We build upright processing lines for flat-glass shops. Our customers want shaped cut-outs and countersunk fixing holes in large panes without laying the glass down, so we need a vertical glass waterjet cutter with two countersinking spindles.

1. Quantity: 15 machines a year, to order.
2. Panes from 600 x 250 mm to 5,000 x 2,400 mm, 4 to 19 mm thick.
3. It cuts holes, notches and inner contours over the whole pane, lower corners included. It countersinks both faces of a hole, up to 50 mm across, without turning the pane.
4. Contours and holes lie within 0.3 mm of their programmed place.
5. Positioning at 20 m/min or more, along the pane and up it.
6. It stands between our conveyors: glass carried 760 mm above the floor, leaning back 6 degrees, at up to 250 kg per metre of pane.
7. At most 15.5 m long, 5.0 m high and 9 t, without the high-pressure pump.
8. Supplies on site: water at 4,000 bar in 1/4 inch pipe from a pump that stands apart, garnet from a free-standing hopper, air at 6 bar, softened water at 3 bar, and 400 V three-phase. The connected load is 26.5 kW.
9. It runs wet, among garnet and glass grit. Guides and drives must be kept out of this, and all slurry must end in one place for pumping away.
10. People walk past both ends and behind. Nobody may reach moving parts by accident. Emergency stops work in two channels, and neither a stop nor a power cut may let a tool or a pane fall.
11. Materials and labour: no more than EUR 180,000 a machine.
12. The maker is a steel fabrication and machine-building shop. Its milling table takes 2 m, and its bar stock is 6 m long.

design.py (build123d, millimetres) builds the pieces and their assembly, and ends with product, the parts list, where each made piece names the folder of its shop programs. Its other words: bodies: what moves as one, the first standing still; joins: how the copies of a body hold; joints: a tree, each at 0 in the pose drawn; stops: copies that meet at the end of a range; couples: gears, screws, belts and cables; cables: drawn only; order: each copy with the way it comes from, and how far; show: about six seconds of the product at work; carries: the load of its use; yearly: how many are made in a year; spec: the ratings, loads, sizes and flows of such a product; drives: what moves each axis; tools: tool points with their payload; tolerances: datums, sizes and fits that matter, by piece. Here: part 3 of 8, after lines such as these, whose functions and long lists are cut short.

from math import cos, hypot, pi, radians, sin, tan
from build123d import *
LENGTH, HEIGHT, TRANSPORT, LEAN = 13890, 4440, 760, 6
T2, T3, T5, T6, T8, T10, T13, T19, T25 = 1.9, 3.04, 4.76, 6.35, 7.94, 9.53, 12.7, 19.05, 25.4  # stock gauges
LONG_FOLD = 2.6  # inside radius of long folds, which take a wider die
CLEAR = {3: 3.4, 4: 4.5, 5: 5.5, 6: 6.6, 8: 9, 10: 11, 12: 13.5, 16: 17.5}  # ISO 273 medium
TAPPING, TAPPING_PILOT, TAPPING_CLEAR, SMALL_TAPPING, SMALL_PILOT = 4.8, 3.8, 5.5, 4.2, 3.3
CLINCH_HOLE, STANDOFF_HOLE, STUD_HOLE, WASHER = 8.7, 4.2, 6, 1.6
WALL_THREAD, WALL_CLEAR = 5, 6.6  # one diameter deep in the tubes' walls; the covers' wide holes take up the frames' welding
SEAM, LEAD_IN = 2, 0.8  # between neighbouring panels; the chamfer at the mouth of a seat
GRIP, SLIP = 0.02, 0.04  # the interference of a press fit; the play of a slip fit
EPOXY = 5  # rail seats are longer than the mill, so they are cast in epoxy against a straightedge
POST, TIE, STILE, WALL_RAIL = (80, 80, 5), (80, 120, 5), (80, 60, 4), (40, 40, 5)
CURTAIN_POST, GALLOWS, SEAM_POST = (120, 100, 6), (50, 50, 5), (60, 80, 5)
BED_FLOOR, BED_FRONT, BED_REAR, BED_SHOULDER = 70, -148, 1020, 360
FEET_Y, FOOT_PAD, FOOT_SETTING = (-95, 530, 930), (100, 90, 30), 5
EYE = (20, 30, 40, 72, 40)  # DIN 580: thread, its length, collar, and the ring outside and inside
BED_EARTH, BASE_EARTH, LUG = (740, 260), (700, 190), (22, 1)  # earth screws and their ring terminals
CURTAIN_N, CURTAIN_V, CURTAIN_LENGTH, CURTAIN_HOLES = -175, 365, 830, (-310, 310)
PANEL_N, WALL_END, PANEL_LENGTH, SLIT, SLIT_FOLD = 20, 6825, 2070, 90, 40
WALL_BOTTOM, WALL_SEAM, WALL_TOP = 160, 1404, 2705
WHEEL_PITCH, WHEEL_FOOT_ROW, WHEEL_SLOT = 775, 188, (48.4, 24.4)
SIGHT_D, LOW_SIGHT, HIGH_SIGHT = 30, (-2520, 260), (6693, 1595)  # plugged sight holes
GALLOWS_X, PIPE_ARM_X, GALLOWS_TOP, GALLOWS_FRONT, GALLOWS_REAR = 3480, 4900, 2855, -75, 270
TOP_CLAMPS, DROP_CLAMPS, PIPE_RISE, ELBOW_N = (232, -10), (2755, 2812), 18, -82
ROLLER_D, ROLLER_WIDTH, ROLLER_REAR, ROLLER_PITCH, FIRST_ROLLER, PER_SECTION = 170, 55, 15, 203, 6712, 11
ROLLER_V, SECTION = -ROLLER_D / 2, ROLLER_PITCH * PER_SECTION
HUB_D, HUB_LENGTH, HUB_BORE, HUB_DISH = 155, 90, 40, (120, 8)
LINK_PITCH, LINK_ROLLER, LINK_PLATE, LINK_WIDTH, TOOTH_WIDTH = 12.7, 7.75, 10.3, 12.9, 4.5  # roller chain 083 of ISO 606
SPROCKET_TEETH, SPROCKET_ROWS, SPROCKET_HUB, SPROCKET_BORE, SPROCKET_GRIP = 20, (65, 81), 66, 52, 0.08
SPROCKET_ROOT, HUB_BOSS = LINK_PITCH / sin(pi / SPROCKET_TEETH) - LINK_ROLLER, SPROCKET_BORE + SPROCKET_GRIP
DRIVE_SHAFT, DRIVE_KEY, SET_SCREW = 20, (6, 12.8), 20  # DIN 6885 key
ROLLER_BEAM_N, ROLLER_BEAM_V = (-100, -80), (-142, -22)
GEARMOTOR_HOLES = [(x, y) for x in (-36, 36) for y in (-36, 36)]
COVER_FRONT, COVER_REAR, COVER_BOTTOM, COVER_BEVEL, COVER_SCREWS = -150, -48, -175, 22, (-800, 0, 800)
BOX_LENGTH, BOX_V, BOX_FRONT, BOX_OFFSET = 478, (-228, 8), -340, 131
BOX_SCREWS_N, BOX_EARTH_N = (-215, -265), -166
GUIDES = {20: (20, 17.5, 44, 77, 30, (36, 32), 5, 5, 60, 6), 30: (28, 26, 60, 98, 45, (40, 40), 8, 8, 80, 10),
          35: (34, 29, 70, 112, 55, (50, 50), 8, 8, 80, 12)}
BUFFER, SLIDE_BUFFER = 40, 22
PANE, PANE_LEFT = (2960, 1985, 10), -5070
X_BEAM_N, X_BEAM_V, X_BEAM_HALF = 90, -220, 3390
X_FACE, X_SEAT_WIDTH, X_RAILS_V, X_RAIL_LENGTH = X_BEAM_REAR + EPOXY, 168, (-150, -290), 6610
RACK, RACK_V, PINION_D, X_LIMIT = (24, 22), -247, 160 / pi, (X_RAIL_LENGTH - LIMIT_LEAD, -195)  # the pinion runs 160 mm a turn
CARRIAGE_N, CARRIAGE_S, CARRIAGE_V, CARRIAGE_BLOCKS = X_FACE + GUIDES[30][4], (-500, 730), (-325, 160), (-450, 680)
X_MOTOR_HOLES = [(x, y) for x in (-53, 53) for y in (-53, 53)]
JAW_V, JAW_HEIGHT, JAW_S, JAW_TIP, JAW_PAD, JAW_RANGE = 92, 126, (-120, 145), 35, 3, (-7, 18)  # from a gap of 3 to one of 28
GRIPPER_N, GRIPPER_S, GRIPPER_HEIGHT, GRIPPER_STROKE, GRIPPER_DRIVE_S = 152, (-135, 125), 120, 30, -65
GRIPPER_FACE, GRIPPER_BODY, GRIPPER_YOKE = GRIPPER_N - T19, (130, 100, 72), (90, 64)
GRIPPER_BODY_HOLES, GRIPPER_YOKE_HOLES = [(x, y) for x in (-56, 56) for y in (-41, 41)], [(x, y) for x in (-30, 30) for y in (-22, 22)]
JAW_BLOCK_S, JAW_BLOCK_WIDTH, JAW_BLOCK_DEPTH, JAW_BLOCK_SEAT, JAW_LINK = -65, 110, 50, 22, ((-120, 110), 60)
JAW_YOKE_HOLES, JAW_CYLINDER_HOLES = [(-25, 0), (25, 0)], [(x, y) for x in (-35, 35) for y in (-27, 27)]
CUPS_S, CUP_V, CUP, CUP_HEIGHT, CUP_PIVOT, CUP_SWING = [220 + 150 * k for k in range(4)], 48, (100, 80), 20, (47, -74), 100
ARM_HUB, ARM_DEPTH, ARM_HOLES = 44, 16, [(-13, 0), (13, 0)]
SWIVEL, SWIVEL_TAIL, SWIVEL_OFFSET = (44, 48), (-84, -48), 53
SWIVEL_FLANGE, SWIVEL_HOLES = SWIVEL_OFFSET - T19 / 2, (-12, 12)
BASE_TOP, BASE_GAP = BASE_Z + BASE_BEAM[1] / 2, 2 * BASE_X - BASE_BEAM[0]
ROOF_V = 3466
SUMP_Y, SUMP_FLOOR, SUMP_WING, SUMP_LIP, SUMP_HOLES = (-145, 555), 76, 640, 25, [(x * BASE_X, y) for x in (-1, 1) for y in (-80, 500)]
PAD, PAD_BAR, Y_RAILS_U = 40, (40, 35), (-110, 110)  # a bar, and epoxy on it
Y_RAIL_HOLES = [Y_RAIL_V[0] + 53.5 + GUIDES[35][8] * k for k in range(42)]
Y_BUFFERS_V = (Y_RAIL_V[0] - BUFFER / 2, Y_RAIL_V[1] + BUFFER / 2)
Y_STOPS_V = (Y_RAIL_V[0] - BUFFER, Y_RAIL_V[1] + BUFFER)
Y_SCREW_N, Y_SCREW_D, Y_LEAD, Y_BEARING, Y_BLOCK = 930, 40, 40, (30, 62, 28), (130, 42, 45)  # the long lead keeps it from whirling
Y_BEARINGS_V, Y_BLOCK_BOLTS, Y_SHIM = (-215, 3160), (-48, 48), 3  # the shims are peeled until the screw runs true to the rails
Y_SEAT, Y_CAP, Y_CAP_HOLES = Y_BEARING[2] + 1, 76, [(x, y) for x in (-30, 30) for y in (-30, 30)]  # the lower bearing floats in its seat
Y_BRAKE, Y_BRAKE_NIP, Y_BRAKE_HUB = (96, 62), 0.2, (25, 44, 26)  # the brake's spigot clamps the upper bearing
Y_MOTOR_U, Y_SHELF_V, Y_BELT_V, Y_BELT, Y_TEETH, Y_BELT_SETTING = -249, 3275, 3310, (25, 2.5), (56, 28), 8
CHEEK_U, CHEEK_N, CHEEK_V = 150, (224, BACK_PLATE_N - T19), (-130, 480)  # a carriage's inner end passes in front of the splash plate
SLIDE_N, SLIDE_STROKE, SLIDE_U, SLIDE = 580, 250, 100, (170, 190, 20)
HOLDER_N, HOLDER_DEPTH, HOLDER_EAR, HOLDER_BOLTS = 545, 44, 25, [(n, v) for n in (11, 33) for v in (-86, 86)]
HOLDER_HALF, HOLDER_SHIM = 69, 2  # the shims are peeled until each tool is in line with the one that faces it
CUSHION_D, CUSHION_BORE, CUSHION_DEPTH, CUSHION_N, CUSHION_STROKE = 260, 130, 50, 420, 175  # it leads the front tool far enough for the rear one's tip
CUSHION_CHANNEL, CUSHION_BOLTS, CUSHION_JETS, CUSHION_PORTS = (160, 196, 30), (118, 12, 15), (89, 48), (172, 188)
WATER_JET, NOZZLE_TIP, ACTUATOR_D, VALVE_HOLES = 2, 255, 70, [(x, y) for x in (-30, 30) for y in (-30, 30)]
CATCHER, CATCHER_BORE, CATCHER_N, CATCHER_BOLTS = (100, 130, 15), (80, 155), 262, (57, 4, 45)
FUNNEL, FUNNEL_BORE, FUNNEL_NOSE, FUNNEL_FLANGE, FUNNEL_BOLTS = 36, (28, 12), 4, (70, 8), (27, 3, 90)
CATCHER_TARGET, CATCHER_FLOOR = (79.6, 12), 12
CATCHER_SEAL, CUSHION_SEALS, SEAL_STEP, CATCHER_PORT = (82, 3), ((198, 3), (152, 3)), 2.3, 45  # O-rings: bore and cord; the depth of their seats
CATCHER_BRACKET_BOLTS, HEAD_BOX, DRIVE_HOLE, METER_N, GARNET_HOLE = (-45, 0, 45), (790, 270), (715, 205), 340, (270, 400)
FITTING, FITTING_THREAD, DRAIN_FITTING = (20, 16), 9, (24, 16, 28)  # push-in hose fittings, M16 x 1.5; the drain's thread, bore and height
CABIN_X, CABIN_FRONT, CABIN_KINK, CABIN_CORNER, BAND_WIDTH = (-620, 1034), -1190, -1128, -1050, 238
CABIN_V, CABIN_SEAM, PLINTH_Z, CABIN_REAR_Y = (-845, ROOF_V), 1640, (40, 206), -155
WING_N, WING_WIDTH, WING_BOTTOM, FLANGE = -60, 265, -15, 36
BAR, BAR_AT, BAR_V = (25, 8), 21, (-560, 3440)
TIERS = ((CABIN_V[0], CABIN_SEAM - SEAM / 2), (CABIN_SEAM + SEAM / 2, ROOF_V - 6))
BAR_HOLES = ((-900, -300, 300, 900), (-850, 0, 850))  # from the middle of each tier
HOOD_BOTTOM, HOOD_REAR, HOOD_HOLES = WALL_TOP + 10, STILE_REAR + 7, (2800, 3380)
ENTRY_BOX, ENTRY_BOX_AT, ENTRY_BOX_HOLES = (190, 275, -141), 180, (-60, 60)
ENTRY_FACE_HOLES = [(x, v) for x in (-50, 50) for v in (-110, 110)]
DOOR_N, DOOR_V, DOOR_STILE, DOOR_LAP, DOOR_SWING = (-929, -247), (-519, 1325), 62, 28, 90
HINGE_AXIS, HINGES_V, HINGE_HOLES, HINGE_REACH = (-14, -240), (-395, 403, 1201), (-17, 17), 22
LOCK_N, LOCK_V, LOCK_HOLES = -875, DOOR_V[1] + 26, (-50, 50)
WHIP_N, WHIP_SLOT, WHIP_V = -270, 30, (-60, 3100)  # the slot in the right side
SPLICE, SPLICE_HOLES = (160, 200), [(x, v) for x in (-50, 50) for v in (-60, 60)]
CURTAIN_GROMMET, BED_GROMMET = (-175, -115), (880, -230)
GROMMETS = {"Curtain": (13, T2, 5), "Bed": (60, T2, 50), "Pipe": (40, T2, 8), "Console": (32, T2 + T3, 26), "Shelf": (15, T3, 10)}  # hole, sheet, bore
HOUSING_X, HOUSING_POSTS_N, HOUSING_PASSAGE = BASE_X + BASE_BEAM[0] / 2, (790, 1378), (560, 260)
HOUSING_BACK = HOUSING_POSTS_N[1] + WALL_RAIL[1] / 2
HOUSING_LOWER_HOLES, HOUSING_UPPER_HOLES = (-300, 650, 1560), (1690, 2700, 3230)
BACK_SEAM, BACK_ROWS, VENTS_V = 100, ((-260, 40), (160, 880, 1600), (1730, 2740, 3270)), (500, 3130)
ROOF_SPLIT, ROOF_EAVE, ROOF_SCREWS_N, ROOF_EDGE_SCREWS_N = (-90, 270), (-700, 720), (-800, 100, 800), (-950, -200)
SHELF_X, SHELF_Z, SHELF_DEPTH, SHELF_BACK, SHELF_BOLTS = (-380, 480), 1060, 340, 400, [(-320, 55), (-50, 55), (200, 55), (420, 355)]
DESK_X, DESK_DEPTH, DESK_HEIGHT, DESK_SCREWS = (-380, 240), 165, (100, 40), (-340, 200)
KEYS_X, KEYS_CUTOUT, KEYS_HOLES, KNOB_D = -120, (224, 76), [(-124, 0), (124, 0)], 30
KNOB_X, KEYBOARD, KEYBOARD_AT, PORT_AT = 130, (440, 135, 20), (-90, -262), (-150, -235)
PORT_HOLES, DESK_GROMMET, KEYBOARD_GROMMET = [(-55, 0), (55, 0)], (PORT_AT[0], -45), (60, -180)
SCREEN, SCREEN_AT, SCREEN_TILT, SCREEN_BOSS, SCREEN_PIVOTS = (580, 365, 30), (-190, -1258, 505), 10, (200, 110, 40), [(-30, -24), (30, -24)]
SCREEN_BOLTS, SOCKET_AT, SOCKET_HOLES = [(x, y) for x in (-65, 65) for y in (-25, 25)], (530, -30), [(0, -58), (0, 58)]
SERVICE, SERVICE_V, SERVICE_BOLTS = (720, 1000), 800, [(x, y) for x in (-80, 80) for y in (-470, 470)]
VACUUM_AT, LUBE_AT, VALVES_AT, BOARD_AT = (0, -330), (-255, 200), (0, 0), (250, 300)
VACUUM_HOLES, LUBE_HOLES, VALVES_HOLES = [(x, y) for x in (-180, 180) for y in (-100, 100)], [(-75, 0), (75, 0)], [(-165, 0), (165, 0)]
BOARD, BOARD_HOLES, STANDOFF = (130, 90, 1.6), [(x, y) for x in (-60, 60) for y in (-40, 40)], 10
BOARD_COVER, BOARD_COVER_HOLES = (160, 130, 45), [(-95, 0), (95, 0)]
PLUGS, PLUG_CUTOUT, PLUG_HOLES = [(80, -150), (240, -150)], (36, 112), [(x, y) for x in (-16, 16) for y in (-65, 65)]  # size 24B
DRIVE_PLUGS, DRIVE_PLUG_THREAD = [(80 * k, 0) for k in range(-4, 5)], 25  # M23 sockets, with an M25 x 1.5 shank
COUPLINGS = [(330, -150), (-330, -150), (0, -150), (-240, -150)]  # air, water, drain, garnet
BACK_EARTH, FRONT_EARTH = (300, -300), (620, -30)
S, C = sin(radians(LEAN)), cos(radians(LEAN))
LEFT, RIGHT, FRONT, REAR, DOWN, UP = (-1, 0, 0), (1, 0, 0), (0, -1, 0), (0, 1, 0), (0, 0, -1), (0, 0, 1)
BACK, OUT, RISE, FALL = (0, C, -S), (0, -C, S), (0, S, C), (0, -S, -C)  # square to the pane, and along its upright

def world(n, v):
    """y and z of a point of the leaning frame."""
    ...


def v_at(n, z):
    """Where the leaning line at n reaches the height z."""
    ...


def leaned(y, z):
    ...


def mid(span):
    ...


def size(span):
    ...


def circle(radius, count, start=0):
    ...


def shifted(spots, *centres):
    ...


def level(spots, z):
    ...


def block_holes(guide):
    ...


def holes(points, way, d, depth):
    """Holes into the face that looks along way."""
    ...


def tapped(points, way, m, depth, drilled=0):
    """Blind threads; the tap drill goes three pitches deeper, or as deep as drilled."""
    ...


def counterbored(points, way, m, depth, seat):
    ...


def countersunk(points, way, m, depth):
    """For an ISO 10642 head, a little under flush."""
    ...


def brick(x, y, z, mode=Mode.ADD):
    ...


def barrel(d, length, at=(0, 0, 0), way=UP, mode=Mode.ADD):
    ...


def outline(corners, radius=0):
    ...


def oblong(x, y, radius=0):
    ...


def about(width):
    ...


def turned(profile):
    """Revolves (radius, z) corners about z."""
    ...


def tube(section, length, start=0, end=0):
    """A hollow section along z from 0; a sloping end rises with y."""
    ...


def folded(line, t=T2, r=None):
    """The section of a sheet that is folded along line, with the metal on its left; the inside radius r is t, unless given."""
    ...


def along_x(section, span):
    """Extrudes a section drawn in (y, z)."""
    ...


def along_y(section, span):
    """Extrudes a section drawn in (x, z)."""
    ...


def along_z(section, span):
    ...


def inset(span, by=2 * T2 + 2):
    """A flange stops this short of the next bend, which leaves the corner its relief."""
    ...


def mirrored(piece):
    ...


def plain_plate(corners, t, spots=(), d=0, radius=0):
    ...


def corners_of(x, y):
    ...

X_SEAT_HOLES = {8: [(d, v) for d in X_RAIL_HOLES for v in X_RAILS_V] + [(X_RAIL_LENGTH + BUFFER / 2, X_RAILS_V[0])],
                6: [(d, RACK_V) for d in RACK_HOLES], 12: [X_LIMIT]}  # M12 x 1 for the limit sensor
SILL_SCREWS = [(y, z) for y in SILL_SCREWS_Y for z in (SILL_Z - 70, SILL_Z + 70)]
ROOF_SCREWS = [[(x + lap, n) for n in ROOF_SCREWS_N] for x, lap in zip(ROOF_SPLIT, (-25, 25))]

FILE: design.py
def make_cushion_face():
    """Its collar is the channel's inner wall; the jets float it on the pane, and its plastic leaves no scratch."""
    rim, bore, (inner, _, deep), seat = CUSHION_D / 2 - 1, CUSHION_BORE / 2, CUSHION_CHANNEL, CUSHION_SEALS[1][0] / 2
    with BuildPart() as part:
        turned([(bore, -deep), (seat, -deep), (seat, SEAL_STEP - deep), (inner / 2, SEAL_STEP - deep), (inner / 2, 0), (rim, 0), (rim, T6), (bore, T6)])
        holes(level(circle(*CUSHION_JETS), T6), UP, WATER_JET, T6)
        countersunk(level(circle(*CUSHION_BOLTS), T6), UP, 5, T6)
    return part.part


CATCHER_LENGTH = CATCHER_BORE[1] + CATCHER_FLOOR


def make_catcher_pot():
    """Holds the balls that the jet spends itself on, and the target behind them; fresh water flushes the garnet out below."""
    (body, flange, thick), (bore, deep), seat = CATCHER, CATCHER_BORE, CATCHER_SEAL[0] / 2 + CATCHER_SEAL[1]
    with BuildPart() as part:
        turned([(seat, 0), (flange / 2, 0), (flange / 2, thick), (body / 2, thick), (body / 2, CATCHER_LENGTH - 2), (body / 2 - 2, CATCHER_LENGTH),
                (0, CATCHER_LENGTH), (0, deep), (bore / 2, deep), (bore / 2, SEAL_STEP), (seat, SEAL_STEP)])
        holes(level(circle(*CATCHER_BOLTS), 0), DOWN, 6, thick)
        for way, m in ((REAR, 16), (FRONT, DRAIN_FITTING[0])):
            holes([(0, way[1] * body / 2, CATCHER_PORT)], way, m, body / 2 - 10)  # M16 x 1.5 for the feed above, M24 x 1.5 for the drain below
    return part.part


def make_catcher_bracket():
    """Closes the pot's front end, and carries the funnel."""
    half = CATCHER[1] / 2 + 3
    with BuildPart() as part:
        extrude(outline([(-half, 20 - half), (20 - half, -half), (CHEEK_U, -half), (CHEEK_U, half), (20 - half, half), (-half, half - 20)]), T19)
        holes([(0, 0, T19)], UP, FUNNEL + 0.5, T19)
        holes(level(circle(*CATCHER_BOLTS), T19), UP, CLEAR[6], T19)
        tapped(level(circle(*FUNNEL_BOLTS), T19), UP, 6, 10)
        tapped([(CHEEK_U, v, T19 / 2) for v in CATCHER_BRACKET_BOLTS], RIGHT, 8, 18)
    return part.part


# ---------------------------------------------------------------- cabin; its sides are drawn from their outer skin, x = 0, as on the left

# The sides, which take the spray, are stainless under their paint
BAR_ROWS = [[mid(tier) + v for v in rows] for tier, rows in zip(TIERS, BAR_HOLES)]
CURTAIN_SPOTS = [(CURTAIN_N - 35, CURTAIN_V + v) for v in CURTAIN_HOLES]
HINGE_SPOTS = [[(HINGE_AXIS[1] + side * HINGE_REACH, v + k) for v in HINGES_V for k in HINGE_HOLES] for side in (1, -1)]
LOCK_SPOTS = [(LOCK_N + n, LOCK_V) for n in LOCK_HOLES]
TARGET_SPOTS = [(LOCK_N + n, DOOR_V[1] - 14) for n in (-14, 14)]
ENTRY_BOX_SPOTS = [(x - ENTRY_BOX_AT, ENTRY_BOX[1] + 20) for x in ENTRY_BOX_HOLES]
HOOD_SCREW_N, HOOD_FOOT_N = WING_N + 22, HOOD_REAR + 22
SPLICE_SPOTS = shifted(SPLICE_HOLES, (-WING_WIDTH / 2, CABIN_SEAM))


def whip_slot():
    """The pressure pipe follows the nozzle up and down in it."""
    return oblong((WHIP_N - WHIP_SLOT / 2, WHIP_N + WHIP_SLOT / 2), WHIP_V, 12)


def side_wall(tier):
    """The side with its wing toward the wall, and a flange for the corner band."""
    line = [(-WING_WIDTH, WING_N + FLANGE), (-WING_WIDTH, WING_N), (0, WING_N), (0, CABIN_CORNER), (FLANGE, CABIN_CORNER)]
    along_z(folded(line), TIERS[tier])
    holes([(BAR_AT, CABIN_CORNER, v) for v in BAR_ROWS[tier]], FRONT, CLEAR[6], T2)


def lower_side(nuts, window, grommets, splice=()):
    front, sill, step = CABIN_CORNER + 2 * T2 + 2, PLINTH_Z[1] + SEAM / 2, COVER_BOTTOM - 15
    below = [(CABIN_CORNER - 5, BAR_V[0]), (front, BAR_V[0]), (front, v_at(front, sill)), leaned(CABIN_REAR_Y, sill),
             ((CABIN_REAR_Y - step * S) / C, step), (COVER_FRONT - 5, step), (COVER_FRONT - 5, WING_BOTTOM), (0, WING_BOTTOM),
             (0, CABIN_V[0]), (CABIN_CORNER - 5, CABIN_V[0])]
    with BuildPart() as part:
        side_wall(0)
        for cut in (outline(below), window):
            extrude(Plane.YZ * cut, 2 * WING_WIDTH, both=True, mode=Mode.SUBTRACT)
        brick((-WING_WIDTH - 1, -WING_WIDTH + 2 * T2 + 2), (WING_N - 1, 0), (WING_BOTTOM, WALL_BOTTOM + 15), Mode.SUBTRACT)  # the jaws pass here
        holes([(0, *leaned(y, z)) for y, z in SILL_SCREWS if z > sill], LEFT, CLEAR[6], T2)
        holes([(0, n, v) for n, v in nuts], LEFT, CLINCH_HOLE, T2)
        holes([(x, WING_N, v) for x, v in (*ENTRY_BOX_SPOTS, *splice)], FRONT, TAPPING_PILOT, T2)
        holes([(0, n, v) for n, v in grommets], LEFT, GROMMETS["Curtain"][0], T2)
    return part.part


def make_left_lower_side():
    return lower_side(CURTAIN_SPOTS + HINGE_SPOTS[0] + LOCK_SPOTS, oblong(inset(DOOR_N, DOOR_LAP), inset(DOOR_V, DOOR_LAP), 10),
                      [CURTAIN_GROMMET, (LOCK_N, LOCK_V)])


def make_right_lower_side():
    return mirrored(lower_side(CURTAIN_SPOTS, whip_slot(), [CURTAIN_GROMMET], SPLICE_SPOTS[::2]))


def upper_side(slotted):
    with BuildPart() as part:
        side_wall(1)
        along_y(folded([(FLANGE, ROOF_V), (0, ROOF_V), (0, ROOF_V - FLANGE)]), inset((CABIN_CORNER, WING_N), 8))
        holes([(BAR_AT, n, ROOF_V) for n in ROOF_EDGE_SCREWS_N], UP, TAPPING_PILOT, T2)
        holes([(-WING_WIDTH, HOOD_SCREW_N, v) for v in HOOD_HOLES], LEFT, TAPPING_CLEAR, T2)
        if slotted:
            extrude(Plane.YZ * whip_slot(), 2 * T2, both=True, mode=Mode.SUBTRACT)
            holes([(x, WING_N, v) for x, v in SPLICE_SPOTS[1::2]], FRONT, TAPPING_PILOT, T2)
    return part.part


def make_left_upper_side():
    return upper_side(False)


def make_right_upper_side():
    return mirrored(upper_side(True))


def make_wing_splice():
    """Ties the two tiers of the right wing, which the slot parts from the side."""
    return plain_plate(corners_of(about(SPLICE[0]), about(SPLICE[1])), T2, SPLICE_HOLES, TAPPING_CLEAR, radius=5)


def band(tier):
    line = [(FLANGE, CABIN_CORNER), (0, CABIN_CORNER), (0, CABIN_KINK), (BAND_WIDTH, CABIN_FRONT), (BAND_WIDTH, CABIN_FRONT + FLANGE)]
    with BuildPart() as part:
        along_z(folded(line, r=LONG_FOLD), about(size(TIERS[tier])))
        holes([(BAR_AT, CABIN_CORNER, v) for v in BAR_HOLES[tier]], REAR, CLEAR[6], T2)
        holes([(BAND_WIDTH, CABIN_FRONT + BAR_AT, v) for v in BAR_HOLES[tier]], RIGHT, CLEAR[6], T2)
    return part.part


def make_lower_band():
    return band(0)


def make_upper_band():
    return band(1)


FRONT_X = inset(CABIN_X, BAND_WIDTH)
SHELF_N = CABIN_FRONT - T3
SHELF_V = v_at(SHELF_N, SHELF_Z)
SHELF_SPOTS, SCREEN_SPOTS = shifted(SHELF_BOLTS, (0, SHELF_V)), shifted(SCREEN_BOLTS, (SCREEN_AT[0], SCREEN_AT[2]))
FRONT_NUTS = SHELF_SPOTS + SCREEN_SPOTS + shifted(SOCKET_HOLES, SOCKET_AT)
CONSOLE_GROMMETS = [(DESK_X[0] + 140, SHELF_V + 50), (DESK_X[0] + 140, SCREEN_AT[2] - 90)]


def front_wall(tier):
    left, right = FRONT_X
    along_z(folded([(left, CABIN_FRONT + FLANGE), (left, CABIN_FRONT), (right, CABIN_FRONT), (right, CABIN_FRONT + FLANGE)], r=LONG_FOLD), TIERS[tier])
    for x, way in ((left, LEFT), (right, RIGHT)):
        holes([(x, CABIN_FRONT + BAR_AT, v) for v in BAR_ROWS[tier]], way, CLEAR[6], T2)

def make_lower_front():
    with BuildPart() as part:
        front_wall(0)
        holes([(x, CABIN_FRONT, v) for x, v in FRONT_NUTS], FRONT, CLINCH_HOLE, T2)
        holes([(x, CABIN_FRONT, v) for x, v in (*CONSOLE_GROMMETS, SOCKET_AT)], FRONT, GROMMETS["Console"][0], T2)
        holes([(FRONT_EARTH[0], CABIN_FRONT, FRONT_EARTH[1])], FRONT, STUD_HOLE, T2)
    return part.part


def make_upper_front():
    with BuildPart() as part:
        front_wall(1)
    return part.part


def make_nut_bar():
    """Takes the screws of one upright joint, and ties the two tiers."""
    return plain_plate(corners_of(about(BAR[0]), BAR_V), BAR[1], [(0, v) for rows in BAR_ROWS for v in rows], 6)


def make_plinth():
    front = lambda z: world(CABIN_CORNER + 1, v_at(CABIN_CORNER + 1, z))[0]
    low, high = PLINTH_Z[0], PLINTH_Z[1] - SEAM / 2
    corners = [(front(low), low), (CABIN_REAR_Y, low), (CABIN_REAR_Y, high), (front(high), high)]
    return plain_plate(corners, T2, [(y, z) for y, z in SILL_SCREWS if z < high], CLEAR[6])


def hood(cabin_side):
    """Closes the gap above the wall, between a wing and the rear housing."""
    foot, side = cabin_side - HOUSING_X - 2 * T2, T2 - WING_WIDTH
    with BuildPart() as part:
        along_z(folded([(foot, HOOD_REAR + FLANGE), (foot, HOOD_REAR), (side, HOOD_REAR), (side, WING_N + 3 * T2)]), (HOOD_BOTTOM, ROOF_V))
        holes([(side, HOOD_SCREW_N, v) for v in HOOD_HOLES], LEFT, TAPPING_PILOT, T2)
        holes([(foot, HOOD_FOOT_N, v) for v in HOOD_HOLES], LEFT, TAPPING_CLEAR, T2)
    return part.part


def make_left_hood():
    return hood(-CABIN_X[0])


def make_right_hood():
    return mirrored(hood(CABIN_X[1]))


def make_entry_box():
    """Guards the nip where the pane enters the cabin."""
    (width, top, bottom), front, back = ENTRY_BOX, COVER_FRONT - T2 - 0.5, WING_N - T2
    x = about(width)
    with BuildPart() as part:
        along_x(folded([(back, top + FLANGE), (back, top), (front, top), (front, bottom)]), inset(x, 2 * T2 + 1))
        along_z(folded([(x[0], back), (x[0], front), (x[1], front), (x[1], back)]), (WING_BOTTOM, top - 2 * T2 - 1))
        holes([(k, back, ENTRY_BOX_SPOTS[0][1]) for k in ENTRY_BOX_HOLES], FRONT, TAPPING_CLEAR, T2)
        holes([(k, front, v) for k, v in ENTRY_FACE_HOLES], FRONT, TAPPING_CLEAR, T2)
    return part.part


def make_door_frame():
    with BuildPart() as part:
        with BuildSketch():
            add(oblong(DOOR_N, DOOR_V, 3))
            add(oblong(inset(DOOR_N, DOOR_STILE), inset(DOOR_V, DOOR_STILE), 6), mode=Mode.SUBTRACT)
        extrude(amount=T8)
        holes(level(HINGE_SPOTS[1] + TARGET_SPOTS, T8), UP, 6, T8)
    return part.part


HOUSING_ROWS = (HOUSING_LOWER_HOLES, HOUSING_UPPER_HOLES)
HOUSING_SCREWS_N = (HOUSING_POSTS_N[0] - 20, HOUSING_POSTS_N[0] + 20, HOUSING_POSTS_N[1])
HOUSING_TIERS = ((v_at(HOUSING_BACK, BASE_TOP + 3), TIERS[0][1]), (TIERS[1][0], ROOF_V))
HOUSING_BACK_X = HOUSING_X - WALL_RAIL[0] / 2
PIPE_ENTRY = (TOP_CLAMPS[0] + 50, GALLOWS_TOP + GALLOWS[1] / 2 + PIPE_RISE)
PIPE_RISER_X = 365


def housing_post(section, n, spots, back=()):
    foot = v_at(n, BASE_TOP)
    with BuildPart() as part:
        tube(section, ROOF_V - foot, start=LEAN)
        for way in (LEFT, RIGHT):
            holes([(way[0] * section[0] / 2, k - n, v - foot) for k in spots for rows in HOUSING_ROWS for v in rows], way, WALL_THREAD, 2 * section[2])
        if back:
            holes([(0, section[1] / 2, v - foot) for rows in back for v in rows], REAR, WALL_THREAD, 2 * section[2])
    return part.part


def make_seam_post():
    return housing_post(SEAM_POST, HOUSING_POSTS_N[0], HOUSING_SCREWS_N[:2])


def make_corner_post():
    return housing_post(WALL_RAIL, HOUSING_POSTS_N[1], HOUSING_SCREWS_N[2:], BACK_ROWS)


def make_lower_front_cladding():
    """Its notch lets the X carriages through."""
    seam, (passage, lintel) = HOUSING_POSTS_N[0] - SEAM / 2, HOUSING_PASSAGE
    foot, sump, step = BASE_TOP + 6, BASE_TOP + SUMP_LIP + 6, passage + 80
    corners = [(HOOD_REAR, lintel), (passage, lintel), *((n, v_at(n, z)) for n, z in ((passage, sump), (step, sump), (step, foot), (seam, foot))),
               (seam, TIERS[0][1]), (HOOD_REAR, TIERS[0][1])]
    return plain_plate(corners, T2, [(HOUSING_SCREWS_N[0], v) for v in HOUSING_LOWER_HOLES], WALL_CLEAR)


def make_upper_front_cladding():
    with BuildPart() as part:
        extrude(oblong((HOOD_REAR, HOUSING_POSTS_N[0] - SEAM / 2), HOUSING_TIERS[1]), T2)
        holes([(HOUSING_SCREWS_N[0], v, T2) for v in HOUSING_UPPER_HOLES], UP, WALL_CLEAR, T2)
        holes([(HOOD_FOOT_N, v, T2) for v in HOOD_HOLES], UP, TAPPING_PILOT, T2)
        holes(level([PIPE_ENTRY], T2), UP, GROMMETS["Pipe"][0], T2)
    return part.part


def make_lower_rear_cladding():
    seam = HOUSING_POSTS_N[0] + SEAM / 2
    corners = [(seam, v_at(seam, BASE_TOP + 6)), (HOUSING_BACK, v_at(HOUSING_BACK, BASE_TOP + 6)), (HOUSING_BACK, TIERS[0][1]), (seam, TIERS[0][1])]
    with BuildPart() as part:
        extrude(outline(corners), T2)
        holes([(n, v, T2) for n in HOUSING_SCREWS_N[1:] for v in HOUSING_LOWER_HOLES], UP, WALL_CLEAR, T2)
        holes(level([BED_GROMMET], T2), UP, GROMMETS["Bed"][0], T2)
    return part.part


def make_upper_rear_cladding():
    corners = corners_of((HOUSING_POSTS_N[0] + SEAM / 2, HOUSING_BACK), HOUSING_TIERS[1])
    return plain_plate(corners, T2, [(n, v) for n in HOUSING_SCREWS_N[1:] for v in HOUSING_UPPER_HOLES], WALL_CLEAR)


BACK_SPOTS = [[(side * HOUSING_BACK_X, v) for side in (-1, 1) for v in rows] for rows in BACK_ROWS]
BACK_TIERS = ((HOUSING_TIERS[0][0], BACK_SEAM - SEAM / 2), (BACK_SEAM + SEAM / 2, TIERS[0][1]), HOUSING_TIERS[1])
PIPE_INLET = (-PIPE_RISER_X, PIPE_ENTRY[1])


def make_socket_panel():
    """Stays on, with the cabinet's cables, when the back above it comes off."""
    with BuildPart() as part:
        with BuildSketch():
            add(oblong(about(2 * HOUSING_X), BACK_TIERS[0]))
            with Locations(*PLUGS):
                RectangleRounded(*PLUG_CUTOUT, 2, mode=Mode.SUBTRACT)
        extrude(amount=T2)
        holes(level(BACK_SPOTS[0], T2), UP, WALL_CLEAR, T2)
        holes(level(shifted(PLUG_HOLES, *PLUGS, *COUPLINGS), T2), UP, SMALL_PILOT, T2)
        holes(level(COUPLINGS, T2), UP, 23, T2)
        holes(level(DRIVE_PLUGS, T2), UP, DRIVE_PLUG_THREAD + 0.5, T2)
        holes(level([BACK_EARTH], T2), UP, STUD_HOLE, T2)
    return part.part


def vented_back(k):
    """Air comes in at the vacuum pump, and leaves above the Y servo."""
    with BuildSketch() as sketch:
        add(oblong(about(2 * HOUSING_X), BACK_TIERS[k]))
        with Locations((0, VENTS_V[k - 1])), GridLocations(150, 24, 4, 6):
            SlotOverall(120, 8, mode=Mode.SUBTRACT)
    extrude(sketch.sketch, T2, dir=UP)
    holes(level(BACK_SPOTS[k], T2), UP, WALL_CLEAR, T2)


def make_lower_back():
    with BuildPart() as part:
        vented_back(1)
    return part.part


def make_upper_back():
    with BuildPart() as part:
        vented_back(2)
        holes(level([PIPE_INLET], T2), UP, GROMMETS["Pipe"][0], T2)
    return part.part


ROOF_EDGE_SCREWS = [[(x - side * BAR_AT, n) for n in ROOF_EDGE_SCREWS_N] for x, side in zip(CABIN_X, (-1, 1))]


def roof(k):
    side, split_x, wall = (-1, 1)[k], ROOF_SPLIT[k], CABIN_X[k]
    wing, housing, eave = wall + side * WING_WIDTH, side * (HOUSING_X + T2), -side * ROOF_EAVE[0]
    corners = [(split_x, CABIN_FRONT), (FRONT_X[k], CABIN_FRONT), (wall, CABIN_KINK), (wall, WING_N), (wing, WING_N), (wing, HOOD_REAR), (eave, HOOD_REAR),
               (eave, ROOF_EAVE[1]), (housing, ROOF_EAVE[1]), (housing, HOUSING_BACK + T2), (split_x, HOUSING_BACK + T2)]
    with BuildPart() as part:
        extrude(outline(corners), T2)
        holes(level(ROOF_SCREWS[k], T2), UP, CLEAR[6], T2)
        holes(level(ROOF_EDGE_SCREWS[k], T2), UP, TAPPING_CLEAR, T2)
    return part.part


def make_left_roof():
    return roof(0)


def make_right_roof():
    return roof(1)


# ---------------------------------------------------------------- console and service plate

DESK_LINE = [(DESK_HEIGHT[0] * S / C - 2, DESK_HEIGHT[0]), (-45, DESK_HEIGHT[0]), (-DESK_DEPTH, DESK_HEIGHT[1]), (-DESK_DEPTH, 0), (FLANGE - DESK_DEPTH, 0)]
DESK_SPOTS = [(x, BAR_AT - DESK_DEPTH) for x in DESK_SCREWS]
DESK_FACE = Plane((0, mid((DESK_LINE[1][0], DESK_LINE[2][0])), mid(DESK_HEIGHT)), RIGHT, (0, size(DESK_HEIGHT), DESK_LINE[1][0] - DESK_LINE[2][0]))


def make_shelf():
    """Its origin is where its top meets its back, which lies on the cabin's front."""
    with BuildPart() as part:
        along_x(folded([(SHELF_BACK * S, SHELF_BACK * C), (0, 0), (-SHELF_DEPTH, 0), (-SHELF_DEPTH, -25)], T3), SHELF_X)
        for points, d in ((SHELF_SPOTS + SCREEN_SPOTS, CLEAR[6]), (CONSOLE_GROMMETS, GROMMETS["Console"][0])):
            holes([(x, (v - SHELF_V) * S, (v - SHELF_V) * C) for x, v in points], OUT, d, T3)
        holes(level([KEYBOARD_GROMMET, DESK_GROMMET], 0), UP, GROMMETS["Shelf"][0], T3)
        holes(level(DESK_SPOTS, 0), UP, TAPPING_CLEAR, T3)
        holes(level(shifted(PORT_HOLES, PORT_AT), 0), UP, 3, T3)
    return part.part


def make_desk():
    with BuildPart() as part:
        along_x(folded(DESK_LINE), inset(DESK_X, T2))
        with BuildSketch(DESK_FACE):
            with Locations((KEYS_X, 0)):
                RectangleRounded(*KEYS_CUTOUT, 2)
            with Locations((KNOB_X, 0)):
                Circle(KNOB_D / 2 + 0.25)
            with Locations(*shifted(KEYS_HOLES, (KEYS_X, 0))):
                Circle(TAPPING_PILOT / 2)
        extrude(amount=-T2, mode=Mode.SUBTRACT)
        holes(level(DESK_SPOTS, 0), DOWN, TAPPING_PILOT, T2)
    return part.part


def make_desk_cheek():
    return plain_plate([*DESK_LINE[:4], (-4, 0)], T2)


SCREEN_PLACE = Pos(*SCREEN_AT) * Rot(-SCREEN_TILT, 0, 0) * Location(Plane.XZ)


def make_screen_bracket():
    half, reach = SCREEN_BOSS[0] / 2 + T3 + 0.2, 55
    pivots = [(SCREEN_PLACE * Pos(0, y, z)).position for y, z in SCREEN_PIVOTS]
    with BuildPart() as part:
        along_z(folded([(half, -reach), (half, 0), (-half, 0), (-half, -reach)], T3), about(90))
        holes([(x, 0, v) for x, v in SCREEN_BOLTS], REAR, CLEAR[6], T3)
        holes([(half, p.Y - SHELF_N, p.Z - SCREEN_AT[2]) for p in pivots], RIGHT, CLEAR[6], 2 * half)
    return part.part


SERVICE_UNITS = shifted(VACUUM_HOLES, VACUUM_AT) + shifted(LUBE_HOLES, LUBE_AT) + shifted(VALVES_HOLES, VALVES_AT) + shifted(BOARD_COVER_HOLES, BOARD_AT)


def make_service_plate():
    with BuildPart() as part:
        extrude(oblong(about(SERVICE[0]), about(SERVICE[1]), 10), T3)
        holes(level(SERVICE_BOLTS, T3), UP, CLEAR[8], T3)
        holes(level(SERVICE_UNITS, T3), UP, CLINCH_HOLE, T3)
        holes(level(shifted(BOARD_HOLES, BOARD_AT), T3), UP, STANDOFF_HOLE, T3)
    return part.part


def make_valve_board():
    return plain_plate(corners_of(about(BOARD[0]), about(BOARD[1])), BOARD[2], BOARD_HOLES, 3.2)


def make_board_cover():
    """Closed at the top against drips, and open below for the cables."""
    width, length, height = BOARD_COVER
    half, foot = width / 2 - 5, BOARD_COVER_HOLES[1][0] + 12
    with BuildPart() as part:
        along_y(folded([(-foot, 0), (-half, 0), (-half, height), (half, height), (half, 0), (foot, 0)]), about(length))
        along_x(folded([(0, height), (length / 2 + T2 + 1, height), (length / 2 + T2 + 1, 0.5)]), inset(about(2 * half), T2 + 1))
        holes(level(BOARD_COVER_HOLES, T2), UP, CLEAR[6], T2)
    return part.part


# ---------------------------------------------------------------- bought pieces

SCREW_HEADS = {"ISO4762": {3: (5.5, 3, 2.5), 4: (7, 4, 3), 5: (8.5, 5, 4), 6: (10, 6, 5), 8: (13, 8, 6), 10: (16, 10, 8), 12: (18, 12, 10), 16: (24, 16, 14)},
               "ISO7380": {5: (9.5, 2.75, 3), 6: (10.5, 3.3, 4), 8: (14, 4.4, 5)},
               "ISO10642": {5: (11.2, 3.1, 3), 6: (13.44, 3.72, 4), 8: (17.92, 4.96, 5), 10: (22.4, 6.2, 6)},
               "TAPPING": {TAPPING: (9.5, 3.7, 3), SMALL_TAPPING: (8, 3.1, 2.5)}}


def screw(standard, m, length):
    across, high, socket = SCREW_HEADS[standard][m]
    r, tip = m / 2, [(0, -length), (m / 2 - 0.6, -length), (m / 2, 0.6 - length)]
    cap = [(r, 0), (across / 2, 0), (across / 2, 0.9 * high), (across / 2 - 0.1 * high, high), (0, high)]
    button = [(r, 0), (across / 2, 0), (across / 2, 0.15 * high), (across * 0.38, 0.7 * high), (across * 0.2, high), (0, high)]
    head = {"ISO4762": cap, "ISO10642": [(r, -high), (across / 2, 0), (0, 0)]}.get(standard, button)
    with BuildPart() as part:
        turned(tip + head)
        with BuildSketch(Plane.XY.offset(head[-1][1])):
            RegularPolygon(socket / 2, 6, major_radius=False)
        extrude(amount=-0.55 * high, mode=Mode.SUBTRACT)
    return part.part


def ring(bore, outside, width):
    with BuildPart() as part:
        turned(corners_of((bore / 2, outside / 2), (0, width)))
    return part.part


def nut(m, flats, height, collar=0):
    with BuildPart() as part:
        with BuildSketch():
            RegularPolygon(flats / 2, 6, major_radius=False)
        extrude(amount=height)
        if collar:
            barrel(0.9 * flats, height + collar)
        holes([(0, 0, height + collar)], UP, m, height + collar)
    return part.part


def circlip(groove, edge, t):
    """It lies under z = 0, against the bearing."""
    with BuildPart() as part:
        turned(corners_of((groove / 2, edge / 2), (-t, 0)))
        brick((0, groove), about(groove / 6), (-t, 0), Mode.SUBTRACT)
    return part.part


def make_earth_stud():
    with BuildPart() as part:
        turned([(0, 0), (3, 0), (3, 11.4), (2.4, 12), (0, 12)])
    return part.part


def make_earth_lug():
    """Its wire leaves along x."""
    length, t = LUG
    with BuildPart() as part:
        add(ring(6.4, 12, t))
        brick((5, length), about(5), (0, t))
        barrel(7, 10, (length, 0, 3.7), LEFT)
    return part.part


def race(bearing):
    return bearing[0] + 0.32 * (bearing[1] - bearing[0])


def inner_ring(bearing):
    return ring(bearing[0], race(bearing), bearing[2])


def outer_ring(bearing):
    return ring(race(bearing) + 0.1, bearing[1], bearing[2])


def make_clinch_nut():
    with BuildPart() as part:
        turned([(3, -0.9), (CLINCH_HOLE / 2, -0.9), (CLINCH_HOLE / 2, 0), (5.5, 0), (5.5, 4), (3, 4)])
    return part.part


def make_standoff():
    return ring(3, STANDOFF_HOLE, STANDOFF)


FOOT_TOP, FOOT_HEX, PAD_FOOT = BED_FLOOR - FOOT_SETTING, 22, BED_FLOOR - FOOT_PAD[2]


def make_levelling_foot():
    with BuildPart() as part:
        turned([(0, 0), (50, 0), (50, 6), (22, 12), (12, 12), (12, FOOT_TOP), (0, FOOT_TOP)])
        with BuildSketch(Plane.XY.offset(12)):
            RegularPolygon(16, 6, major_radius=False)
        extrude(amount=FOOT_HEX - 12)
    return part.part


def make_lifting_eye():
    m, thread, collar, outside, bore = EYE
    with BuildPart() as part:
        turned([(0, -thread), (m / 2, -thread), (m / 2, 0), (collar / 2, 0), (collar / 2, 9), (0, 14)])
        with Locations(Pos(0, 0, outside / 2 + 1) * Rot(90, 0, 0)):
            Torus((outside + bore) / 4, (outside - bore) / 4)
    return part.part


def make_sight_plug():
    r = SIGHT_D / 2
    with BuildPart() as part:
        turned([(0, 0), (r - 1.5, 0), (r - 1.5, -T3 - 3), (r - 0.5, -T3 - 3), (r + 0.5, -T3), (r, -T3), (r, 0), (r + 2, 0), (r + 1, 1.5), (0, 1.5)])
    return part.part


def dowel(d, length):
    with BuildPart() as part:
        turned([(0, 0), (d / 2 - 0.4, 0), (d / 2, 1.5), (d / 2, length - 1.5), (d / 2 - 0.4, length), (0, length)])
    return part.part


def make_wall_wheel():
    """An idler in a holder that snaps into the panel; the flange lies on z = 0."""
    # The wheel turns on a stainless pin; it is drawn in one with its holder
    width, height = WHEEL_SLOT[0] - 0.4, WHEEL_SLOT[1] - 0.4
    with BuildPart() as part:
        extrude(oblong(about(width + 8), about(height + 10)), 6)
        brick(about(width - 1), about(height), (-25, 0))
        for side in (-1, 1):
            along_x(outline([(side * height / 2, -T3), (side * (height / 2 + 0.7), -T3), (side * height / 2, -T3 - 6)]), about(20))
        brick(about(width - 3), about(height - 3), (-25, 6), Mode.SUBTRACT)
        barrel(42, height - 7, (0, 3.5 - height / 2, PANEL_N - 21), REAR)
        brick((-3, 3), about(height - 2), (-2, 4))
    return part.part


def sensor(length):
    with BuildPart() as part:
        barrel(12, length, way=DOWN)
    return part.part


def make_sprocket():
    """Two rows on one hub, with a hole for a set screw between them."""
    # The teeth are drawn to their roots
    with BuildPart() as part:
        turned(corners_of((SPROCKET_BORE / 2, SPROCKET_HUB / 2), (ROLLER_WIDTH, HUB_LENGTH)))
        for row in SPROCKET_ROWS:
            turned(corners_of((SPROCKET_BORE / 2, SPROCKET_ROOT / 2), [row + side for side in about(TOOTH_WIDTH)]))
        holes([(0, SPROCKET_HUB / 2, mid(SPROCKET_ROWS))], REAR, CLEAR[8], SPROCKET_HUB / 2)
    return part.part


def make_roller_chain():
    # Its links are drawn as one band
    with BuildPart() as part:
        with BuildSketch():
            SlotCenterToCenter(ROLLER_PITCH, SPROCKET_ROOT + LINK_ROLLER + LINK_PLATE)
            SlotCenterToCenter(ROLLER_PITCH, SPROCKET_ROOT, mode=Mode.SUBTRACT)
        extrude(amount=LINK_WIDTH / 2, both=True)
    return part.part


GEARBOX_FOOT = [(0, BOX_V[0] + T2 - ROLLER_V, ROLLER_BEAM_N[0] - n) for n in BOX_SCREWS_N]


def make_left_gearmotor():
    """Its flange lies on z = 0, with the output toward -z."""
    with BuildPart() as part:
        extrude(oblong(about(92), about(92), 6), 10)
        barrel(50, 95)
        brick(about(110), (GEARBOX_FOOT[0][1], 60), (95, 185))
        barrel(130, 235, (55, -40, 140), RIGHT)
        barrel(118, 45, (290, -40, 140), RIGHT)
        brick((110, 200), (20, 62), (100, 180))
        holes(level(GEARMOTOR_HOLES, 10), UP, CLEAR[8], 10)
        holes([(0, 0, 0)], DOWN, DRIVE_SHAFT + 0.1, 150)
        holes(GEARBOX_FOOT, FRONT, 6, 14)
    return part.part


def make_right_gearmotor():
    return mirrored(make_left_gearmotor())


def make_gearmotor_shaft():
    reach, r = ROLLER_REAR - HUB_DISH[1] - ROLLER_BEAM_N[0], (DRIVE_SHAFT - SLIP) / 2
    with BuildPart() as part:
        turned([(0, -reach), (r - 1, -reach), (r, 1 - reach), (r, 150), (0, 150)])
        brick((0, 11.5), about(DRIVE_KEY[0] - SLIP), (4 - reach, 70 - reach))
    return part.part


def rail_section(guide, play=0):
    half, high = GUIDES[guide][0] / 2 + play, GUIDES[guide][1] + play
    right = [(half, 0), (half, high - 13 + play), (half - 2, high - 11 + play), (half - 2, high - 7 - 2 * play), (half, high - 5 - 2 * play), (half, high)]
    return outline(right + [(-y, z) for y, z in right[::-1]])


def guide_rail(guide, span, spots):
    high, m = GUIDES[guide][1], GUIDES[guide][7]
    with BuildPart() as part:
        along_x(rail_section(guide), span)
        counterbored([(x, 0, high) for x in spots], UP, m, high, m + 3)
    return part.part


def guide_block(guide):
    _, _, width, length, top, _, m, *_, depth = GUIDES[guide]
    with BuildPart() as part:
        along_x(oblong(about(width), (4, top)), about(length))
        extrude(Plane.YZ * rail_section(guide, 0.04), length, both=True, mode=Mode.SUBTRACT)
        holes(level(block_holes(guide), top), UP, m, depth)
    return part.part


def buffer(side, m):
    with BuildPart() as part:
        extrude(oblong(about(side), about(side), 3), side)
        counterbored([(0, 0, side)], UP, m, side, side - 10)
    return part.part


def rack(span, spots):
    """Drawn to its pitch line."""
    with BuildPart() as part:
        brick(span, about(RACK[1]), (0, RACK[0]))
        counterbored([(x, 0, RACK[0]) for x in spots], UP, 6, RACK[0], 8)
    return part.part


def outer_length(row, joint):
    """The span and the holes of a bed's length of rail or rack."""
    return (-X_RAIL_LENGTH, -joint), [-d for d in row if d > joint]


def middle_length(row, joint):
    return about(2 * joint), [side * d for side in (-1, 1) for d in row if d < joint]


def make_x_seat():
    with BuildPart() as part:
        with BuildSketch():
            Rectangle(2 * (X_RAIL_LENGTH + BUFFER), X_SEAT_WIDTH)
            for m, points in X_SEAT_HOLES.items():
                with Locations(*((side * d, v - X_BEAM_V) for side in (-1, 1) for d, v in points)):
                    Circle(CLEAR[m] / 2, mode=Mode.SUBTRACT)
        extrude(amount=EPOXY)
    return part.part


X_SHAFT, PINION_WIDTH, PINION_HUB, HUB_SCREW = (22, CARRIAGE_N + T19 - X_FACE - 2), 22, (40, 14), 8


def key(d, span, mode=Mode.ADD):
    """A DIN 6885 key on a shaft of diameter d, or its way through a hub."""
    play = 0.02 if mode == Mode.SUBTRACT else 0
    brick((0, d / 2 + 2 + 10 * play), about((6 if d <= 22 else 8) + play), span, mode)


def keyed_wheel(bore, outside, width, screw_z, hub=None, flange=0):
    """A pinion or pulley with its keyway, and the thread for a set screw."""
    with BuildPart() as part:
        add(ring(bore + SLIP, outside, width))
        if hub:
            add(Pos(0, 0, -hub[1]) * ring(bore + SLIP, *hub))
        if flange:
            with Locations((0, 0, 0), (0, 0, width - flange)):
                add(ring(outside - 1, outside + 12, flange))
        key(bore, (-width, width), Mode.SUBTRACT)
        holes([(0, -outside / 2, screw_z)], FRONT, 6, outside / 2)
    return part.part


def shaft(d, reach, keyed=0):
    with BuildPart() as part:
        turned([(0, -30), (d / 2, -30), (d / 2, reach - 0.5), (d / 2 - 0.5, reach), (0, reach)])
        if keyed:
            key(d, (reach - keyed, reach - 2))
    return part.part


def servo_flange(side, thick, pilot, spots, m, shaft_d):
    """The flange's face is z = 0, with the shaft toward +z."""
    extrude(oblong(about(side), about(side), 5), -thick, dir=UP)
    barrel(pilot, 3)
    holes(level(spots, 0), UP, CLEAR[m], thick)
    holes([(0, 0, 3)], UP, shaft_d + 0.1, 33)


def servo(side, length, pilot, spots, m, shaft_d, thick):
    """Stator, then brake and encoder, with the power and feedback plugs on one side."""
    with BuildPart() as part:
        barrel(side - 4, length - 30, way=DOWN)
        barrel(side - 16, length, way=DOWN)
        for z in (22 - length, 55 - length):
            barrel(20, side / 2 + 12, (0, 0, z), LEFT)
        servo_flange(side, thick, pilot, spots, m, shaft_d)
    return part.part


def make_x_servo():
    with BuildPart() as part:
        barrel(90, 125, way=DOWN)
        along_z(outline(circle(68, 8, 22.5)), (-285, -125))
        barrel(100, 30, (0, 0, -285), DOWN)
        for z in (-230, -270):
            barrel(26, 88, (0, 0, z), REAR)
        servo_flange(128, 12, 70, X_MOTOR_HOLES, 8, X_SHAFT[0])
    return part.part


JAW_YOKE_N, YOKE, PISTON, RODS = JAW_BLOCK_DEPTH + T13 - PANE[2] - JAW_PAD, 12, 8, (-28, 28)
JAW_REACH, GRIPPER_REACH, JAW_PISTON_Z, GRIPPER_PISTON_Z = GRIPPER_FACE - JAW_YOKE_N, CARRIAGE_N - GRIPPER_FACE, 27, -30


def cylinder_bores(rod, front, stroke):
    """For two rods, and for their pistons, whose backs run through stroke."""
    for x in RODS:
        barrel(rod + 0.1, front - stroke[0], (x, 0, stroke[0]), mode=Mode.SUBTRACT)
        barrel(rod + 7, size(stroke) + PISTON, (x, 0, stroke[0]), mode=Mode.SUBTRACT)


def twin_piston(rod, yoke, face, piston, spots):
    with BuildPart() as part:
        along_z(oblong(about(yoke[0]), about(yoke[1]), 5), (face - YOKE, face))
        for x in RODS:
            barrel(rod, face - YOKE - piston, (x, 0, piston))
            barrel(rod + 6, PISTON, (x, 0, piston))
        holes(level(spots, face), UP, 8, YOKE)
    return part.part


def make_jaw_cylinder():
    """Its rear face lies on z = 0."""
    length = JAW_REACH - YOKE + JAW_RANGE[0] - 1
    with BuildPart() as part:
        extrude(oblong(about(96), about(70), 5), length)
        cylinder_bores(16, length, [JAW_PISTON_Z + end for end in JAW_RANGE])
        holes(level(JAW_CYLINDER_HOLES, 0), DOWN, 6, 14)
    return part.part


def make_jaw_piston():
    return twin_piston(16, (90, 60), JAW_REACH, JAW_PISTON_Z, JAW_YOKE_HOLES)


def make_gripper_cylinder():
    """Its front face lies on z = 0."""
    width, height, length = GRIPPER_BODY
    with BuildPart() as part:
        along_z(oblong(about(width), about(height), 5), (-length, 0))
        cylinder_bores(20, 0, (GRIPPER_PISTON_Z - GRIPPER_STROKE, GRIPPER_PISTON_Z))
        holes(level(GRIPPER_BODY_HOLES, 0), UP, 6, 14)
    return part.part


def make_gripper_piston():
    return twin_piston(20, GRIPPER_YOKE, GRIPPER_REACH, GRIPPER_PISTON_Z, GRIPPER_YOKE_HOLES)


SWIVEL_BACK = CARRIAGE_N - CUP_PIVOT[0]
SWIVEL_FEET = [(SWIVEL_BACK, mid(SWIVEL_TAIL) - CUP_PIVOT[1], s - SWIVEL[0] / 2) for s in SWIVEL_HOLES]


def make_swivel_drive():
    with BuildPart() as part:
        along_z(oblong(about(SWIVEL[1]), about(SWIVEL[1]), 6), (-SWIVEL[0], 0))
        brick((0, SWIVEL_BACK), [v - CUP_PIVOT[1] for v in SWIVEL_TAIL], (-SWIVEL[0], 0))
        holes([(0, 0, 0)], UP, 20.1, SWIVEL[0])
        holes(SWIVEL_FEET, RIGHT, 6, 14)
    return part.part


def make_swivel_flange():
    neck = SWIVEL_FLANGE - YOKE
    with BuildPart() as part:
        turned([(0, -40), (10, -40), (10, neck), (ARM_HUB / 2, neck), (ARM_HUB / 2, SWIVEL_FLANGE), (0, SWIVEL_FLANGE)])
        holes(level(ARM_HOLES, SWIVEL_FLANGE), UP, 6, YOKE)
    return part.part


def make_suction_cup():
    def oval(z, less):
        with BuildSketch() as sketch:
            SlotOverall(CUP[0] - less, CUP[1] - less)
        return Plane.XY.offset(z) * sketch.sketch

    with BuildPart() as part:
        loft([oval(0, 48), oval(CUP_HEIGHT - 2, 0)], ruled=True)
        extrude(oval(CUP_HEIGHT - 2, 0), 2, dir=UP)
        loft([oval(CUP_HEIGHT - 6, 30), oval(CUP_HEIGHT, 10)], ruled=True, mode=Mode.SUBTRACT)
        barrel(10, 14, way=DOWN)
    return part.part


def make_pane():
    with BuildPart() as part:
        brick((0, PANE[0]), (0, PANE[1]), (0, PANE[2]))
    return part.part

Y_SCREW_ENDS = (Y_BEARINGS_V[0] - Y_BLOCK[2], Y_BEARINGS_V[1] + Y_BLOCK[2])
Y_LOCK, Z_LOCK = (45, 12), (22, 8)
Y_SEATS_Z = (Y_BLOCK[2] - mid((Y_SEAT, Y_BEARING[2])), Y_BLOCK[2] - Y_SEAT)  # the lower and the upper bearing in its block
Y_SHOULDERS = (Y_BEARINGS_V[0] - Y_SEATS_Z[0], Y_BEARINGS_V[1] + Y_SEATS_Z[1])
Y_HUB_Z = 20


def make_y_ball_screw():
    (low, high), r, seat, hub = Y_SCREW_ENDS, Y_SCREW_D / 2 - 0.5, Y_BEARING[0] / 2, Y_BRAKE_HUB[0] / 2
    collar, top = high + Y_BRAKE_NIP + Y_HUB_Z, high + Y_BRAKE[1]
    with BuildPart() as part:
        turned([(0, low - 16), (seat, low - 16), (seat, Y_SHOULDERS[0]), (r, Y_SHOULDERS[0]), (r, Y_SHOULDERS[1]), (seat, Y_SHOULDERS[1]),
                (seat, collar), (hub, collar), (hub, top), (Y_SHAFT / 2, top), (Y_SHAFT / 2, Y_BELT_V + 30), (0, Y_BELT_V + 30)])
        key(Y_BRAKE_HUB[0], (collar + 2, collar + Y_BRAKE_HUB[2] - 2))
        key(Y_SHAFT, (Y_BELT_V - 2, Y_BELT_V + 28))
    return part.part


def make_y_brake():
    """Its face lies on z = 0; springs close it when the power is off."""
    (d, length), spigot, bore = Y_BRAKE, Y_BEARING[1] / 2 - 0.1, Y_BEARING[1] / 2 - 5
    nip = Y_BEARING[2] - Y_SEAT - Y_BRAKE_NIP
    with BuildPart() as part:
        turned([(bore, nip), (spigot, nip), (spigot, 0), (d / 2, 0), (d / 2, length), (Y_BRAKE_HUB[1] / 2 + 0.1, length),
                (Y_BRAKE_HUB[1] / 2 + 0.1, Y_HUB_Z), (bore, Y_HUB_Z)])
        holes(level(Y_CAP_HOLES, length), UP, CLEAR[5], length)
    return part.part


def make_y_brake_hub():
    bore, outside, length = Y_BRAKE_HUB
    with BuildPart() as part:
        turned(corners_of(((bore - GRIP) / 2, outside / 2), (Y_HUB_Z, Y_HUB_Z + length)))
        key(bore, (0, Y_BRAKE[1]), Mode.SUBTRACT)
    return part.part


def make_y_seat():
    return plain_plate(corners_of(Y_STOPS_V, about(PAD_BAR[0])), EPOXY, [(v, 0) for v in (*Y_RAIL_HOLES, *Y_BUFFERS_V)], CLEAR[8])


def make_y_shim():
    return plain_plate(corners_of(about(Y_BLOCK[0]), about(Y_BLOCK[2])), Y_SHIM, [(u, 0) for u in Y_BLOCK_BOLTS], CLEAR[10])


def make_holder_shim():
    return plain_plate(corners_of((-HOLDER_DEPTH, 0), about(SLIDE[1])), HOLDER_SHIM, [(-n, v) for n, v in HOLDER_BOLTS], CLEAR[8])


def ball_nut(body, length, bore, flange, spots, m):
    """The flange lies under z = 0, the body above it."""
    with BuildPart() as part:
        along_z(oblong(about(flange[0]), about(flange[1]), 12), (-flange[2], 0))
        barrel(body, length)
        holes([(0, 0, length)], UP, bore, length + flange[2])
        holes(level(spots, 0), UP, CLEAR[m], flange[2])
    return part.part
